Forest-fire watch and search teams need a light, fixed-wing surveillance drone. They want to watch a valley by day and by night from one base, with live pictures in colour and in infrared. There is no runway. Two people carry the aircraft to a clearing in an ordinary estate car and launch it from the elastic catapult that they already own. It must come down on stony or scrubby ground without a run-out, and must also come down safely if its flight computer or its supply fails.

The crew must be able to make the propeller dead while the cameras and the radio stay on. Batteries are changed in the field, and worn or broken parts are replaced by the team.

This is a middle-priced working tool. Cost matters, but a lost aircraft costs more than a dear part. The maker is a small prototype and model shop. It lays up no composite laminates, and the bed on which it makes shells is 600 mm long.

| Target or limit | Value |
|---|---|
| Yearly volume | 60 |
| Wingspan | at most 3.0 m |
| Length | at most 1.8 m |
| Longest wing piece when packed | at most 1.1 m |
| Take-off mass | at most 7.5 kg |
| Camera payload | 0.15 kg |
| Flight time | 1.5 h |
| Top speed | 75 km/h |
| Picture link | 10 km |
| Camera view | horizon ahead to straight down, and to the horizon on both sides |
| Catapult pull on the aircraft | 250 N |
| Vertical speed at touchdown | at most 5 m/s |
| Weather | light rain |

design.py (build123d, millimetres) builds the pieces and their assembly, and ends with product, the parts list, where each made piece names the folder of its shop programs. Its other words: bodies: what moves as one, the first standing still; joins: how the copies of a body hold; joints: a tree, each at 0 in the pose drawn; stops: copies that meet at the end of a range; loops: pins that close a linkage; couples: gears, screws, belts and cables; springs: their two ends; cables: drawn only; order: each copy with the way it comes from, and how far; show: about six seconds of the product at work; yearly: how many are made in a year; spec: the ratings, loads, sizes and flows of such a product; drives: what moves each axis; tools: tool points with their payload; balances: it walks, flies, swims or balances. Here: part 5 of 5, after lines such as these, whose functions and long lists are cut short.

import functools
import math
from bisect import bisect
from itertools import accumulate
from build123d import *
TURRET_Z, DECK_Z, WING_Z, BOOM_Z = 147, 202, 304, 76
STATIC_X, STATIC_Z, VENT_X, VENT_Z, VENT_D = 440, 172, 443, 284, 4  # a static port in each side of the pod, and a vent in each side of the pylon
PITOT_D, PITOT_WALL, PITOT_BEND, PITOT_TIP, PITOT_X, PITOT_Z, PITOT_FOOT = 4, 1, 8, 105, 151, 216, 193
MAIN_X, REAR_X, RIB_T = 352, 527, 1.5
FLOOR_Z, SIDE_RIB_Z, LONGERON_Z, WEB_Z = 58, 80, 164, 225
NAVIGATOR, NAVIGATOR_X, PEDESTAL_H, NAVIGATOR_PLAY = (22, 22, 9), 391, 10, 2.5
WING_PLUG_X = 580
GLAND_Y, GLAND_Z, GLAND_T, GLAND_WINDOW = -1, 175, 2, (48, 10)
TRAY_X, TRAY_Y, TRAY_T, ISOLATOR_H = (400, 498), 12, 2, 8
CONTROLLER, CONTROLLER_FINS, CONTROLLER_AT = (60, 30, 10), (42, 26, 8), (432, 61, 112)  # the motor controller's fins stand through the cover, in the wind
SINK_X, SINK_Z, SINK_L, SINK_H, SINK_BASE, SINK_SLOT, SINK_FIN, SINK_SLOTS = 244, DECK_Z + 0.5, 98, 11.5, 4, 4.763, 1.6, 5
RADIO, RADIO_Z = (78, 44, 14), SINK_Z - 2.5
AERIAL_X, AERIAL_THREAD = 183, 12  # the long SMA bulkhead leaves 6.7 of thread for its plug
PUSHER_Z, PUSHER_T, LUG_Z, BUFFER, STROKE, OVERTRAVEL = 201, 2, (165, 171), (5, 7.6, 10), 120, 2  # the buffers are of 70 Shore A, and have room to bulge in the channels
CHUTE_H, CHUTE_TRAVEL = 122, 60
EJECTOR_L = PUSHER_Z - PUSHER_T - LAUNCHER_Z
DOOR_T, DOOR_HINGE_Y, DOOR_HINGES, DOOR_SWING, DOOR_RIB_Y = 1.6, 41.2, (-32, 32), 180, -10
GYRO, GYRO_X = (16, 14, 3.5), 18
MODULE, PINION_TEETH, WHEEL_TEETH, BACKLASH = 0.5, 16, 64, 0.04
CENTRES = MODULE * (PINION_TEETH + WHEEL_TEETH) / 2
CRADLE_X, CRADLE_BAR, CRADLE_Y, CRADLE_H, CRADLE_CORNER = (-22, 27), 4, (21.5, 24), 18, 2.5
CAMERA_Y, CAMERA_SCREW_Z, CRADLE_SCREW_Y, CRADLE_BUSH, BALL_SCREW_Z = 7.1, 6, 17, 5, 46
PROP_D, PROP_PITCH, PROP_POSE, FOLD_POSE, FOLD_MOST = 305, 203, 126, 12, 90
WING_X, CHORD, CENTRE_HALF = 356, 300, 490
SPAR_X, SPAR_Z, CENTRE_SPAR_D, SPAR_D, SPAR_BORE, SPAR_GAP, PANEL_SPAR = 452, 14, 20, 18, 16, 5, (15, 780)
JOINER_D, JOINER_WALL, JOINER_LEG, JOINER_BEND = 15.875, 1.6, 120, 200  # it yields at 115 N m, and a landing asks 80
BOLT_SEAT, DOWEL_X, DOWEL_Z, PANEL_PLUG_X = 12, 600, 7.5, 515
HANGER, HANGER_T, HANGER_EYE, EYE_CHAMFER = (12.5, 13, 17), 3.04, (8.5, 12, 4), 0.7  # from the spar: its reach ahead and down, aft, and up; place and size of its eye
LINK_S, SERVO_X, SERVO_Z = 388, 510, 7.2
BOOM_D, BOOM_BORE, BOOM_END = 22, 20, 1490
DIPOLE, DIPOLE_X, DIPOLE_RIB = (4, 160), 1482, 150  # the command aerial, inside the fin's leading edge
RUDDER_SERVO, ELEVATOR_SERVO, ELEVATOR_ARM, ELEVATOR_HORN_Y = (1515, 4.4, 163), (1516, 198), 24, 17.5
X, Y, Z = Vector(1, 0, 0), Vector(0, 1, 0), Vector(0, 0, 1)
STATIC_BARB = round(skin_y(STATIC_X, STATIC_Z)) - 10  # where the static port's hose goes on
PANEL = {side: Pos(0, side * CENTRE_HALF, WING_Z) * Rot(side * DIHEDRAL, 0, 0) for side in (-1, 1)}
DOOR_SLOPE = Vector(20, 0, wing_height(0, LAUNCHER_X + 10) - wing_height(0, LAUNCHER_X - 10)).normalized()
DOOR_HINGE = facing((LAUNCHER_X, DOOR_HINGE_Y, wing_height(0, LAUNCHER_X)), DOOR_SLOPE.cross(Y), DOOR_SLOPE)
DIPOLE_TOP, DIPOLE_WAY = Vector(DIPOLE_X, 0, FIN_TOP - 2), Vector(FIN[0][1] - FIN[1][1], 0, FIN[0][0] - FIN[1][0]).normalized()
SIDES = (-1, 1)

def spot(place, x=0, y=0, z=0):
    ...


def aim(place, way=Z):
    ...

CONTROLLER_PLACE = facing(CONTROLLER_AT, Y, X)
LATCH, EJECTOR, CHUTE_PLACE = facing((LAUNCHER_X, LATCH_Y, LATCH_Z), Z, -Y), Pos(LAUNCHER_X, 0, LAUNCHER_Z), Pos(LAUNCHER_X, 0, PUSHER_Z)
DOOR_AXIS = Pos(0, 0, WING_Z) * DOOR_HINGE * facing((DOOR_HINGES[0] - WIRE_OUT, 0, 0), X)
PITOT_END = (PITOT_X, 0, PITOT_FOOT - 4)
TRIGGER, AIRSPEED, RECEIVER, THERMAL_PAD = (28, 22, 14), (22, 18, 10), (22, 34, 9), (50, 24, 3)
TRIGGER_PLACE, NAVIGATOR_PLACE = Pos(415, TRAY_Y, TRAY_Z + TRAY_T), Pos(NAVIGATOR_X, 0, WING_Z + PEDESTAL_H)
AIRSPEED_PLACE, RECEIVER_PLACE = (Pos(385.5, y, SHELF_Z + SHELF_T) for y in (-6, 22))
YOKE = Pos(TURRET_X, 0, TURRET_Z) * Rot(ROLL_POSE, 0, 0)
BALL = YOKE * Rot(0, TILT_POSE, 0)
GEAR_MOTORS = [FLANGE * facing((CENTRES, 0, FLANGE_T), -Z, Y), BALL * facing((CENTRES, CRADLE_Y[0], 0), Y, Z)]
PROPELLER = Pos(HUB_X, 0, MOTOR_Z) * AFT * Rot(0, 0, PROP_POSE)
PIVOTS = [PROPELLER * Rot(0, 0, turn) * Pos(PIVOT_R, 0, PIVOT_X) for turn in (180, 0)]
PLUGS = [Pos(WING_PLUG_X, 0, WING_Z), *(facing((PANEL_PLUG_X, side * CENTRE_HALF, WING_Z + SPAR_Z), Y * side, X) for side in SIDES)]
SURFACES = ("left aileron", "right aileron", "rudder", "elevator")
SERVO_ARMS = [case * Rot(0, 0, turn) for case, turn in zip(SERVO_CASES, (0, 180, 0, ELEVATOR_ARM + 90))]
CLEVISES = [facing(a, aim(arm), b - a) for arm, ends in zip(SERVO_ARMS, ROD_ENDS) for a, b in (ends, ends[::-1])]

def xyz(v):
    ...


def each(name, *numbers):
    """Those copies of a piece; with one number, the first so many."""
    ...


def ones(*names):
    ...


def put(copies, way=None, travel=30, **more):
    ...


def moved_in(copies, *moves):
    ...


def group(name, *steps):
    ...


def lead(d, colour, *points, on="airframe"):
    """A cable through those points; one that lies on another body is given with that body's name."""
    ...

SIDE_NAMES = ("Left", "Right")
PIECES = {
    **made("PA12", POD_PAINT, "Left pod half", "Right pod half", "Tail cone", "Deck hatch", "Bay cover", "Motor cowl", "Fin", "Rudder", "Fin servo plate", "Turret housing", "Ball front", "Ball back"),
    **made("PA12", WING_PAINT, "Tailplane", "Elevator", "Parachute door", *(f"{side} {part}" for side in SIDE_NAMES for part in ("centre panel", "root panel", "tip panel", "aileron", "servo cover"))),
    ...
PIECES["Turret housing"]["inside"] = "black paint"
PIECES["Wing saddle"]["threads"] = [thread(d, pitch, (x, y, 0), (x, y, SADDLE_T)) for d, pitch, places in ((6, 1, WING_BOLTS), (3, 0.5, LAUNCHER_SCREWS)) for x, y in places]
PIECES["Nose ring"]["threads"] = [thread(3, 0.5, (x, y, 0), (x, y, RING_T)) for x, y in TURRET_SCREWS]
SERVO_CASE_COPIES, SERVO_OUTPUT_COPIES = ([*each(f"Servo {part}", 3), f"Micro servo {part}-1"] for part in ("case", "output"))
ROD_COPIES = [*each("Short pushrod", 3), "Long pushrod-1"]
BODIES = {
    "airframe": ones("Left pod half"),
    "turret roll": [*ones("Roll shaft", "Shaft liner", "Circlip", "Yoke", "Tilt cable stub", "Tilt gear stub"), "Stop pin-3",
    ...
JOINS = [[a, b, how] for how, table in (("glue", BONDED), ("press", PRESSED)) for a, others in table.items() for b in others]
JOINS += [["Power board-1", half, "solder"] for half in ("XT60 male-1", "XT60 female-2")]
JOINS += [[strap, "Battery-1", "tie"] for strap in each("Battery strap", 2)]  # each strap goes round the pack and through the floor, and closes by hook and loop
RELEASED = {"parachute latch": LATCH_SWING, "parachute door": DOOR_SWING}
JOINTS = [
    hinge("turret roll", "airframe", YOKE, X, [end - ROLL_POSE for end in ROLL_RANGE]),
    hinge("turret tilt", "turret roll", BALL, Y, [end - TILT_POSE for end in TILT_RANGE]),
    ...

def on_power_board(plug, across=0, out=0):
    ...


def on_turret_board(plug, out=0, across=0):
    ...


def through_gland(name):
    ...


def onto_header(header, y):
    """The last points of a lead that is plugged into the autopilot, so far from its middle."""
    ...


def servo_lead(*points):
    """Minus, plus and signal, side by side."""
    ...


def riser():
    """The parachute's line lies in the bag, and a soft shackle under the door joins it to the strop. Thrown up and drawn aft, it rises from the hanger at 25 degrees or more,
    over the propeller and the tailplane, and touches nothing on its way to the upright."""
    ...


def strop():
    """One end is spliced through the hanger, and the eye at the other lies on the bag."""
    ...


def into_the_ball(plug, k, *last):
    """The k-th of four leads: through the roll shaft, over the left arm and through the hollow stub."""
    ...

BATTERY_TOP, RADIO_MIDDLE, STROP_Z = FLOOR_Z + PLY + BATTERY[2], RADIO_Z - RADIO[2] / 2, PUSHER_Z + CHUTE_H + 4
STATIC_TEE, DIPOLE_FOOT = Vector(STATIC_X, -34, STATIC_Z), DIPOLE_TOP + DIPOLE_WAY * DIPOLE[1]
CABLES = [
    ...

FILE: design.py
    lead(2, "grey", on_turret_board("data"), on_turret_board("data", 14) + Z * 3, (190, 42, 160), (290, 42, 168), (312, 37, 171), (332, 21, GLAND_Z), *through_gland("turret data"),
         (376, 19, 166), (395, 17, 140), (418, 22, 130), *onto_header(0, 10.5)),
    # The radio's cables go to its far ends, so that the hatch can be lifted and laid aside
    lead(2.5, "red", on_power_board("radio"), on_power_board("radio", 0, 12), (392, -29, 92), (376, -28, 108), (366, -19, 140), (365, -10, 167), *through_gland("radio")[::-1],
         (326, -12, 176), (305, -25, 177), (280, -29, 178), (215, -29, 178), (197, -23, 183), (195, -14, 190), (SINK_X - RADIO[0] / 2, -10, RADIO_MIDDLE)),
    lead(2, "grey", (SINK_X - RADIO[0] / 2, 10, RADIO_MIDDLE), (195, 14, 190), (197, 23, 183), (215, 29, 178), (290, 24, 177), (325, 12, GLAND_Z), *through_gland("radio data"),
         (374, 13, 164), (394, 13, 138), (418, 18.5, 128), *onto_header(0, 7.5)),
    lead(2, "black", on_turret_board("cameras", 0, 6), on_turret_board("cameras", 10, 6), (174, 22, 166), (192, 39, 166), (280, 39, 173), (298, 26, 180), (298, 8, 190), (SINK_X + RADIO[0] / 2, 2, RADIO_MIDDLE)),
    lead(1.5, "black", (AERIAL_X, 0, SINK_Z - AERIAL_THREAD), (AERIAL_X + 1, 0, 184), (190, 0, 180), (197, 0, 186), (SINK_X - RADIO[0] / 2, 0, 191)),
    # The pitot's hose, and the hoses of both static ports, whose mean is free of side slip
    lead(5.5, "white", PITOT_END, (PITOT_X + 6, -6, 178), (174, -24, 174), (200, -44, 168), (255, -48, 167), (295, -47, 168), (317, -38, 172), (332, -23, GLAND_Z), *through_gland("pitot"),
         (371, -18, 170), (379, -15, 154), (380.5, -11, 125), spot(AIRSPEED_PLACE, -5, -4, AIRSPEED[2])),
    lead(5.5, "white", (STATIC_X, -STATIC_BARB, STATIC_Z), STATIC_TEE),
    lead(5.5, "white", *((STATIC_X, y, STATIC_Z + z) for y, z in ((STATIC_BARB, 0), (STATIC_BARB - 8, 1), (32, 13), (22, 28), (0, 34), (-22, 27), (-32, 12))), STATIC_TEE),
    lead(5.5, "white", STATIC_TEE, (424, -32, 171), (404, -24, 165), (393, -15, 150), (390.5, -11, 125), spot(AIRSPEED_PLACE, 5, -4, AIRSPEED[2])),
    lead(2, "grey", spot(AIRSPEED_PLACE, 7, 5, AIRSPEED[2]), (395, 2, 111), (408, 7, 121), (424, 10, 126), *onto_header(0, -1.5)),
    lead(2, "grey", spot(NAVIGATOR_PLACE), (NAVIGATOR_X + 1, 0, 298), (400, 0, 260), (412, 0, WEB_Z), (422, 0, 190), (428, 4, 150), *onto_header(0, -4.5)),
    *servo_lead(spot(RECEIVER_PLACE, 5, -6, RECEIVER[2]), (393, 16, 111), (408, 16, 121), (424, 16.5, 126), *onto_header(0, 4.5)),
    # The throttle goes into the trigger with the heartbeat and 5 V, and on from there to the controller with the trigger's 6 V
    lead(2.5, "white", spot(TRIGGER_PLACE, 7, 1.5, TRIGGER[2]), (424, 13.5, 120), *onto_header(0, 1.5)),
    lead(2.5, "white", spot(TRIGGER_PLACE, -3, 9, TRIGGER[2]), (411, 24, 122), (412, 24, 134), (416, 22, 148), (418, 27, 162), (420, 37, 160), (420, 40, 140), (418, 40, 116), (416, 44, 106), spot(CONTROLLER_PLACE, -16, 8, -CONTROLLER[2])),
    *servo_lead(spot(TRIGGER_PLACE, 7, 9, TRIGGER[2]), (426, 27, 120), (445, 30, 126), (475, 30, 127), (495, 22, 122), (504, 15, 110), (511, 10.5, 109), spot(LATCH, -3, -2, -37)),
    lead(2, "black", spot(RECEIVER_PLACE, -4, 8, RECEIVER[2]), (383, 32, 103), (396, 36.5, 102), (450, 37, 98), (495, 37, 97), (510, 27, 93), (517, 9, 84),
         *((x, 0, BOOM_Z + 5) for x in (REAR_X, REAR_X + 20, 600, 700, 1100, 1400, 1450, 1475)), (BOOM_END, 2, BOOM_Z + 5), (1496, 3, 89), (1494, 2.5, 104), (1482, 2, 123), (1462, 0, 130), (1439, 0, 130),
         DIPOLE_FOOT + DIPOLE_WAY * 9, DIPOLE_FOOT),
    *(core for side in SIDES for core in servo_lead((WING_PLUG_X, side * 2, WING_Z - 9), (WING_PLUG_X, side * 2.5, 280), (WING_PLUG_X, side * 2.5 - 5, WEB_Z), (577, side * 2.5 - 12, 170),
                                                    (558, side * 2.5 - 18, 132), (528, side * 2.5 - 16, 122), (498, side * 2.5 - 7, 129), *onto_header(1, side * 2.5 - 7))),
    # The tail and aileron leads each end in a loop, so that the servo's cover can be drawn out
    *(core for y, pin, rest in ((1.6, 9, [(1499, 1, 86), (1499, 0, 104), (1504, -2, 111), (1545, -2, 112), (1558, -1, 121), (1548, -2, 130), (1528, -3, 119), (1505, -3, 116), (1498, 1, 120), (1498, 1.5, RUDDER_SERVO[2] - 37)]),
                                (-1.6, 4, [(1503, -1.5, 86), (1508, -1.5, 104), (1511, -4.5, 125), (1514, -4.5, 150), (1545, -2, 156), (1556, -1, 168), (1545, -2, 180), (1520, -2, 182), (1513, -1, 187), (1512, -1, ELEVATOR_SERVO[1] - 4)]))
      for core in servo_lead(*reversed([(REAR_X + 20, y, BOOM_Z), (REAR_X, y, BOOM_Z + 1), (517, y + 3, 80), (510, y + 11, 90), (500, TRAY_Y + pin, 104), (491, TRAY_Y + pin, 123), *onto_header(1, pin)]),
                             (700, y, BOOM_Z), (1100, y, BOOM_Z), (1470, y, BOOM_Z), (BOOM_END, y, BOOM_Z + 1), *rest)),
    *(core for side in SIDES for core in servo_lead((WING_PLUG_X - 4, side * 2.6, WING_Z + 7), (573.5, side * 5, WING_Z + 12.5), (569.5, side * 12, WING_Z + 13), (569, side * 22, WING_Z + 12), (567, side * 36, WING_Z + 12), (548, side * 64, WING_Z + 13),
                                                    (520, side * 120, WING_Z + SPAR_Z), *((PANEL_PLUG_X, side * y, WING_Z + SPAR_Z) for y in (250, 400, CENTRE_HALF - 9)))),
    *(core for side, plug in zip(SIDES, PLUGS[1:]) for core in servo_lead(spot(plug, z=7), *(spot(PANEL[side], x, side * s, z) for x, s, z in (
        (PANEL_PLUG_X, 40, 13), (518, 160, 12), (530, 300, 11), (540, 326, 12), (556, 348, 12), (558, 372, 11), (549, 379, 11), (541, 368, 11), (539, 347, 10), (532, 341, 9), (527, 345, 8), (527, LINK_S - 37, 8))))),
    riser(),
    strop(),
    lead(2, "grey", spot(GEAR_MOTORS[0], z=-32), spot(GEAR_MOTORS[0], z=-40), (176, 6.5, 126), on_turret_board("roll", 14), on_turret_board("roll")),
    into_the_ball("tilt", 0, (2, -16, 0), (8, -14.5, 0), (14, -14.5, 0), (CENTRES - 1, CRADLE_Y[0] - 32, 0)),
    into_the_ball("cameras", 1, (-2, -14, 0.5), (-8, -8.5, 0), (-16, -CAMERA_Y, 0), (CRADLE_X[0], -CAMERA_Y, 0)),
    into_the_ball("cameras", 2, (-0.5, -10, -1), (-3, 2, -1), (-12, CAMERA_Y, 0), (CRADLE_X[0], CAMERA_Y, 0)),
    into_the_ball("cameras", 3, (1, -16, 2), (5, -12.5, 4), (10, -13.5, 5), (GYRO_X - 4, GYRO[2] - CRADLE_Y[0], 5)),
]


def rod_steps(k):
    """A pushrod with its clevises, as a group."""
    along = aim(CLEVISES[2 * k], X)
    return group(SURFACES[k] + " link", put(ROD_COPIES[k]), *(put(f"{part}-{2 * k + end}", way, 20) for part in ("Clevis nut", "Clevis") for end, way in ((1, -along), (2, along))))


def outer_panel_steps(k):
    side, name, n = SIDES[k], SIDE_NAMES[k], k + 1
    out, up = aim(PANEL[side], Y * side), aim(PANEL[side])
    return [rod_steps(k), group(SURFACES[k] + " drive", put([SERVO_CASE_COPIES[k], SERVO_OUTPUT_COPIES[k]]), put(f"@{SURFACES[k]} link", X), put(f"Clevis pin-{2 * k + 1}", out, 10)),
            group(SURFACES[k] + " cover", put(f"{name} servo cover-1"), put(f"@{SURFACES[k]} drive", up), put(each("Servo screw", 3 * k + 1, 3 * k + 2, 3 * k + 3), up)),
            group(SURFACES[k] + " surface", put(f"{name} aileron-1"), put(f"{name} aileron cap-1", out), put(f"Control horn-{n}", -up)),
            group(f"{name} joiner", put(f"Wing joiner-{n}"), put(f"Joiner pin-{n}", X)),
            group(f"{name} panel", put(f"{name} root panel-1"), put(f"Outer spar-{n}", out, PANEL_SPAR[1]), put(f"@{name} joiner", -out, JOINER_LEG + 20), put([f"Wing dowel-{n}", f"Wing plug-{n + 1}"], Y * -side),
                  put(f"{name} tip panel-1", out, PANEL_SPAR[1]), put(f"{name} tip cap-1", out), put(f"@{SURFACES[k]} surface", X), put(f"Aileron wire-{n}", out, 640),
                  put(f"@{SURFACES[k]} cover", -up, 40), put(each("Cover screw", *range(4 * k + 1, 4 * k + 5)), -up), put(f"Clevis pin-{2 * n}", out, 10)),
            put(f"@{name} panel", Y * side, JOINER_LEG + 20),
            group(f"{name} lock", put(f"Lock leaf-{n}"), put(f"Lock pin-{n}", Z), put(f"Lock screw-{n + 2}", -Z)), put(f"@{name} lock", -Z), put(f"Lock screw-{n}", -Z)]


ACROSS, AHEAD, UP_THE_SLOT = aim(YOKE, Y), aim(BALL, -X), aim(YOKE, Z)
ORDER = [
    # The frames go into the pod's right half, and the left one closes it. Nothing electric is in it yet: all of that goes in, and comes out again, by the hatch, the bay's cover, the wing seat, the nose or the cowl
    put("Right pod half-1"), put("Inlet grille-2", -X + Y * 0.01, 8), put([*each("Bay insert", 4), *each("Shelf insert", 2)], Y, 40),
    group("main frame", put("Main frame-1"), put("Cable gland-1", -X)), group("floor", put("Battery floor-1"), put(each("Battery strap", 2), in_place="threaded")),
    put("@main frame", -Y, 120), put("@floor", -Y, 120), put(ones("Nose ring", "Rear frame", "Wing saddle", "Pitot tube"), -Y, 120),
    group("left half", put("Left pod half-1"), put("Inlet grille-1", -X - Y * 0.01, 8), put(each("Hook insert", 2), Y), put("Launch hook-1", Y), put(each("Hook screw", 2), Y), put(each("Power board insert", 4), Y, 60)), put("@left half", -Y, 120),
    put(each("Hatch insert", 4), Z), put(each("Motor plate insert", 4), X, 40), put(ones("Wing socket", "Satellite receiver"), Z), put("Boom-1", X, 200), put("Tail cone-1", X, 820), put("Belly pad-1", -Z),
    # Tail
    put("Fin-1", X, 140), put("Command aerial-1", -DIPOLE_WAY, DIPOLE[1] + 10), put([*each("Tail insert", 2), "Tail dowel-1"], Z), put("Skid insert-1", -Z), put("Tail skid-1", X, 70), put("Skid screw-1", -Z),
    put("Rudder-1", X), put("Rudder wire-1", Z, 200), put("Control horn-3", Y),
    put("Tail saddle-1", Z), group("tailplane", put("Tailplane-1"), put("Elevator-1", X), put("Elevator wire-1", Y, 490), put("Control horn-4", -Z)), put("@tailplane", Z), put(ones("Front tail screw", "Rear tail screw"), Z),
    group("tail servos", put("Fin servo plate-1"), put(["Servo case-3", "Servo output-3"], -Y), put(each("Servo screw", 7, 8, 9), -Y), put(ones("Micro servo case", "Micro servo output"), Y), put(each("Servo screw", 10, 11), Y)),
    put("@tail servos", Y), put(each("Fin plate screw", 4), Y),
    rod_steps(2), put("@rudder link", Y), put(each("Clevis pin", 5, 6), Z, 10), rod_steps(3), put("@elevator link", aim(SERVO_ARMS[3], X), 20), put(each("Clevis pin", 7, 8), Y, 10),
    # Motor. Its leads and their plug go ahead of it, through the bulkhead and down to the bay
    group("motor", put("Motor plate-1"), put(ones("Motor stator", "Motor bell"), X), put(each("Motor screw", 4), -X)), put("@motor", X, 40), put(each("Motor plate screw", 4), X, 60),
    put("Motor cowl-1", X, 60), put("Cowl screw-1", -Y), put("Cowl screw-2", Y),
    # Launcher. It is cocked on the bench: the pusher is pressed home, and the latch arm swung into its tongue. Here the servo is slid in with its arm shut
    group("launcher", put("Launcher tube-1"), group("pusher", put("Pusher-1"), put("Pusher tongue-1", Z, 60), put(each("Pusher buffer", 2), Z)), put("@pusher", -Z, 50), put("Ejector spring-1", -Z, 60),
          put("Launcher floor-1", -Z, 40), put(each("Launcher floor screw", 4), -Z), put(["Servo case-4", "Servo output-4"], Y, 40), put(each("Latch screw", 3), Y), put("Parachute-1", Z, 140)),
    put("@launcher", Z, 210), put(each("Launcher screw", 4), Z, 50),
    # Equipment bay
    group("power board", put("Power board-1"), put(["XT60 male-1", "XT60 female-2"], Y)), put("@power board", Y, 130), put(each("Power board screw", 4), Y, 130), put(["XT60 female-1", "XT60 male-2"], Y, 110),
    group("tray", put("Avionics tray-1"), put(ones("Autopilot", "Parachute trigger"), Z), put(each("Autopilot screw", 4), -Z)),
    group("shelf", put("Avionics shelf-1"), put(each("Isolator", 4), Z), put(each("Isolator nut", 4), -Z), put(ones("Airspeed sensor", "Command receiver"), Z), put("@tray", Z), put(each("Tray screw", 4), Z)),
    put("@shelf", Y, 100), put(each("Shelf screw", 2), Y, 40),
    group("bay cover", put("Bay cover-1"), put(ones("Bay gasket", "Motor controller"), -Y), put(each("Controller screw", 4), Y), put("Arming socket-1", Y), put(each("Arming socket screw", 2), Y), moved_in("Motor plug-1", X * 9, Y * -20)),
    put("@bay cover", Y), put(each("Bay screw", 4), Y),
    # Turret
    group("ball front", put("Ball front-1"), put("Window-1", AHEAD), put(each("Ball insert", 2), -AHEAD)),
    group("ball", put("Camera cradle-1"), put(each("Cradle bush", 2), AHEAD), put(ones("Daylight camera", "Thermal camera"), AHEAD), put(each("Camera screw", 4), -AHEAD, 60),
          *(put([f"Tilt bearing outer ring-{k + 1}", f"Tilt bearing inner ring-{k + 1}"], ACROSS * side) for k, side in enumerate(SIDES)), put("Tilt cable stub-1", -ACROSS), put("Tilt gear stub-1", ACROSS),
          put("@ball front", AHEAD, 60), put(each("Cradle screw", 2), -AHEAD, 60), moved_in(["Gear motor-2", "Gear motor shaft-2"], ACROSS * -10.5, AHEAD * -30), put(each("Tilt motor screw", 2), ACROSS), put("Pinion-2", ACROSS),
          put("Rate gyro-1", -AHEAD), put("Ball back-1", -AHEAD, 60), put(each("Ball screw", 2), -AHEAD, 40), *(put(f"{part}-{k + 1}", ACROSS * side) for part in ("Seal cup", "Lip seal") for k, side in enumerate(SIDES))),
    group("turret", put("Roll flange-1"), put(each("Stop pin", 2), -X), put("Turret dowel-1", X), put(["Roll bearing outer ring-2", "Roll bearing inner ring-2"], -X), put("Bearing spacer-1", -X),
          put(["Roll bearing outer ring-1", "Roll bearing inner ring-1"], -X), put("Bearing retainer-1", -X), put(each("Retainer screw", 2), -X),
          put(["Gear motor-1", "Gear motor shaft-1"], X), put(each("Roll motor screw", 2), -X), put("Roll shaft-1", -X, 40), put("Circlip-1", X), put("Shaft liner-1", X, 40), put("Pinion-1", -X),
          group("yoke", put("Yoke-1"), put("Stop pin-3", X)), put("@yoke", -X), put(each("Yoke screw", 2), -X, 110), put(each("Standoff", 4), X), put("Turret board-1", X), put(each("Turret board screw", 4), X)),
    # In the field the ball stays on: with the housings off, a roll of the yoke uncovers the turret's screws in pairs
    put("@turret", -X, 60), put(each("Turret screw", 4), -X, 120), put("@ball", UP_THE_SLOT, 120), put("Stub nut-1", -ACROSS), put("Stub nut-2", ACROSS),
    put("Turret housing-1", -ACROSS, 70), put("Turret housing-2", ACROSS, 70), put(each("Cheek screw", 2), -X), put("Housing screw-1", -ACROSS), put("Housing screw-2", ACROSS),
    # Battery and hatch. The straps lie open until the pack is in
    put("Battery-1", Z, 160), put("Battery plug-1", Z, 60),
    group("hatch", put("Deck hatch-1"), put("Hatch gasket-1", -Z), put(ones("Heat sink", "Aerial socket"), Z), put(ones("Thermal pad", "Aerial nut"), -Z), put("Video radio-1", -Z), put(each("Radio screw", 4), -Z), put("Aerial-1", Z)),
    put("@hatch", Z), put(each("Hatch screw", 4), Z),
    # Wing, and the propeller last
    group("centre wing", put("Centre spar-1"), put("Parachute hanger-1", Y, 500), put("Left centre panel-1", -Y, 500), put("Right centre panel-1", Y, 500), put(["Wing plug-1", *each("Lock insert", 2)], -Z), put("Wing socket-2", -Y), put("Wing socket-3", Y),
          put(each("Door magnet", 2), Z), group("door", put("Parachute door-1"), put(each("Door magnet", 3, 4), -Z)), put("@door", aim(DOOR_HINGE), turn={"at": xyz(spot(DOOR_AXIS)), "axis": xyz(aim(DOOR_AXIS, -Z)), "angle": 90}), put("Door wire-1", DOOR_SLOPE, 100)),
    put("@centre wing", Z, 40), put(each("Wing bolt", 4), Z, 50), *outer_panel_steps(0), *outer_panel_steps(1),
    group("propeller", put("Propeller hub-1"), *(step for k, pivot in enumerate(PIVOTS) for step in (put(f"Propeller blade-{k + 1}", aim(pivot, X)), put(f"Blade screw-{k + 1}", aim(pivot, Y)), put(f"Blade nut-{k + 1}", aim(pivot, -Y))))),
    put("@propeller", X), put("Hub set screw-1", aim(PROPELLER, Y)), put("Hub nut-1", X), put("Arming plug-1", Y),
]

product = {
    "name": "RemoEye-006 observation aircraft",
    "yearly": 60,
    "pieces": PIECES,
    "bodies": BODIES,
    "joins": JOINS,
    "joints": JOINTS,
    "loops": [{"between": [name + " rod", name], "at": xyz(spot(clevis)), "axis": xyz(aim(clevis))} for name, clevis in zip(SURFACES, CLEVISES[1::2])],
    "couples": [{"follows": "roll pinion", "drive": "turret roll", "ratio": -WHEEL_TEETH / PINION_TEETH, "between": ["Pinion-1", "Roll shaft-1"]},
                {"follows": "tilt pinion", "drive": "turret tilt", "ratio": WHEEL_TEETH / PINION_TEETH, "between": ["Pinion-2", "Tilt gear stub-1"]}],
    "stops": [{"joint": name, "at": at, "between": [f"Propeller blade-{k + 1}", "Propeller hub-1"]} for k, name in enumerate(("first blade", "second blade")) for at in (-FOLD_POSE, FOLD_MOST - FOLD_POSE)]
             + [{"joint": joint, "at": at, "between": pair} for joint, at, pair in (
                 ("parachute door", 0, each("Door magnet", 3, 1)), ("parachute door", DOOR_SWING, ones("Parachute door", "Right centre panel")),
                 ("ejector", -OVERTRAVEL, ones("Pusher", "Launcher floor")), ("ejector", STROKE, ones("Pusher buffer", "Launcher tube")), ("parachute", 0, ones("Parachute", "Pusher")))],
    "springs": [{"copy": "Ejector spring-1", "from": ["airframe", xyz(spot(EJECTOR))], "to": ["ejector", xyz(spot(EJECTOR, z=EJECTOR_L))]}],
    "drives": [
        {"joint": "propeller", "by": ones("Motor stator", "Motor bell"), "rated": 0.65, "peak": 0.9, "speed": 57000, "brake": False},  # 28 N of thrust at 35 A; the controller brakes it electrically
        *({"joint": name, "by": [f"Gear motor-{k + 1}", f"Gear motor shaft-{k + 1}"], "rated": 0.15, "peak": 0.55, "speed": 90, "brake": False} for k, name in enumerate(("turret roll", "turret tilt"))),
        # Each servo turns its surface through arm, rod and horn; the ratings are those at the surface
        *({"joint": name, "by": [case, output], "rated": rated, "peak": peak, "speed": speed, "brake": False}
          for name, case, output, (rated, peak, speed) in zip(SURFACES, SERVO_CASE_COPIES, SERVO_OUTPUT_COPIES, ((0.4, 0.75, 280), (0.4, 0.75, 280), (0.25, 0.5, 400), (0.25, 0.5, 280)))),
        {"joint": "parachute latch", "by": ["Servo case-4", "Servo output-4"], "rated": 0.3, "peak": 0.6, "speed": 400, "brake": False}],
    "tools": [{"on": "Camera cradle-1", "at": xyz(spot(BALL, CRADLE_X[0])), "payload_kg": 0.15}],
    "balances": True,
    "cables": CABLES,
    "order": ORDER,
    "show": [
        {"move": {"first blade": -FOLD_POSE, "second blade": -FOLD_POSE, "propeller": 360}, "seconds": 0.6},
        {"move": {"propeller": 1440, "left aileron": -20, "right aileron": 15, "rudder": 25, "elevator": -20, "turret roll": 100, "turret tilt": 40}, "seconds": 1.3, "steady": True},
        {"move": {"propeller": 2880, "left aileron": 15, "right aileron": -20, "rudder": -25, "elevator": 20, "turret roll": -50, "turret tilt": -45}, "seconds": 1.8, "steady": True},
        {"move": {"propeller": 3600, "left aileron": 0, "right aileron": 0, "rudder": 0, "elevator": 0, "turret roll": 24, "turret tilt": 0}, "seconds": 1},
        {"move": {"first blade": 70, "second blade": 70}, "seconds": 0.5},
        {"move": RELEASED, "seconds": 0.5},
        {"move": {"ejector": STROKE}, "seconds": 0.4, "steady": True},
        {"move": {"parachute": CHUTE_TRAVEL}, "seconds": 0.2, "steady": True}],
    "spec": {"size": [1626, 2720, None], "grams": 6500, "volts": 22.2, "watts": 160, "run_hours": 1.5,
             # The catapult's pull, the opening shock at 10 g, an outer panel's lift at 4 g and its swing at touchdown, the tail's fall, and full thrust.
             # The skid's 400 N stop the tail's own mass; the boom passes on about 85 N of them
             "loads": [{"on": "Launch hook-1", "newtons": 250, "way": [-1, 0, 0], "at": [145, 0, 61]}, {"on": "Parachute hanger-1", "newtons": 630, "way": [0, 0, 1], "at": [SPAR_X + HANGER_EYE[0], 0, WING_Z + SPAR_Z + HANGER_EYE[1]]},
                       {"on": "Outer spar-1", "newtons": 70, "way": [0, 0, 1], "at": xyz(spot(PANEL[-1], SPAR_X, -380, SPAR_Z))},
                       {"on": "Outer spar-2", "newtons": 210, "way": [0, 0, -1], "at": xyz(spot(PANEL[1], SPAR_X, 380, SPAR_Z))},
                       {"on": "Tail skid-1", "newtons": 400, "way": [0, 0, 1], "at": [1490, 0, 35]}, {"on": "Motor plate-1", "newtons": 28, "way": [-1, 0, 0]}]},
}
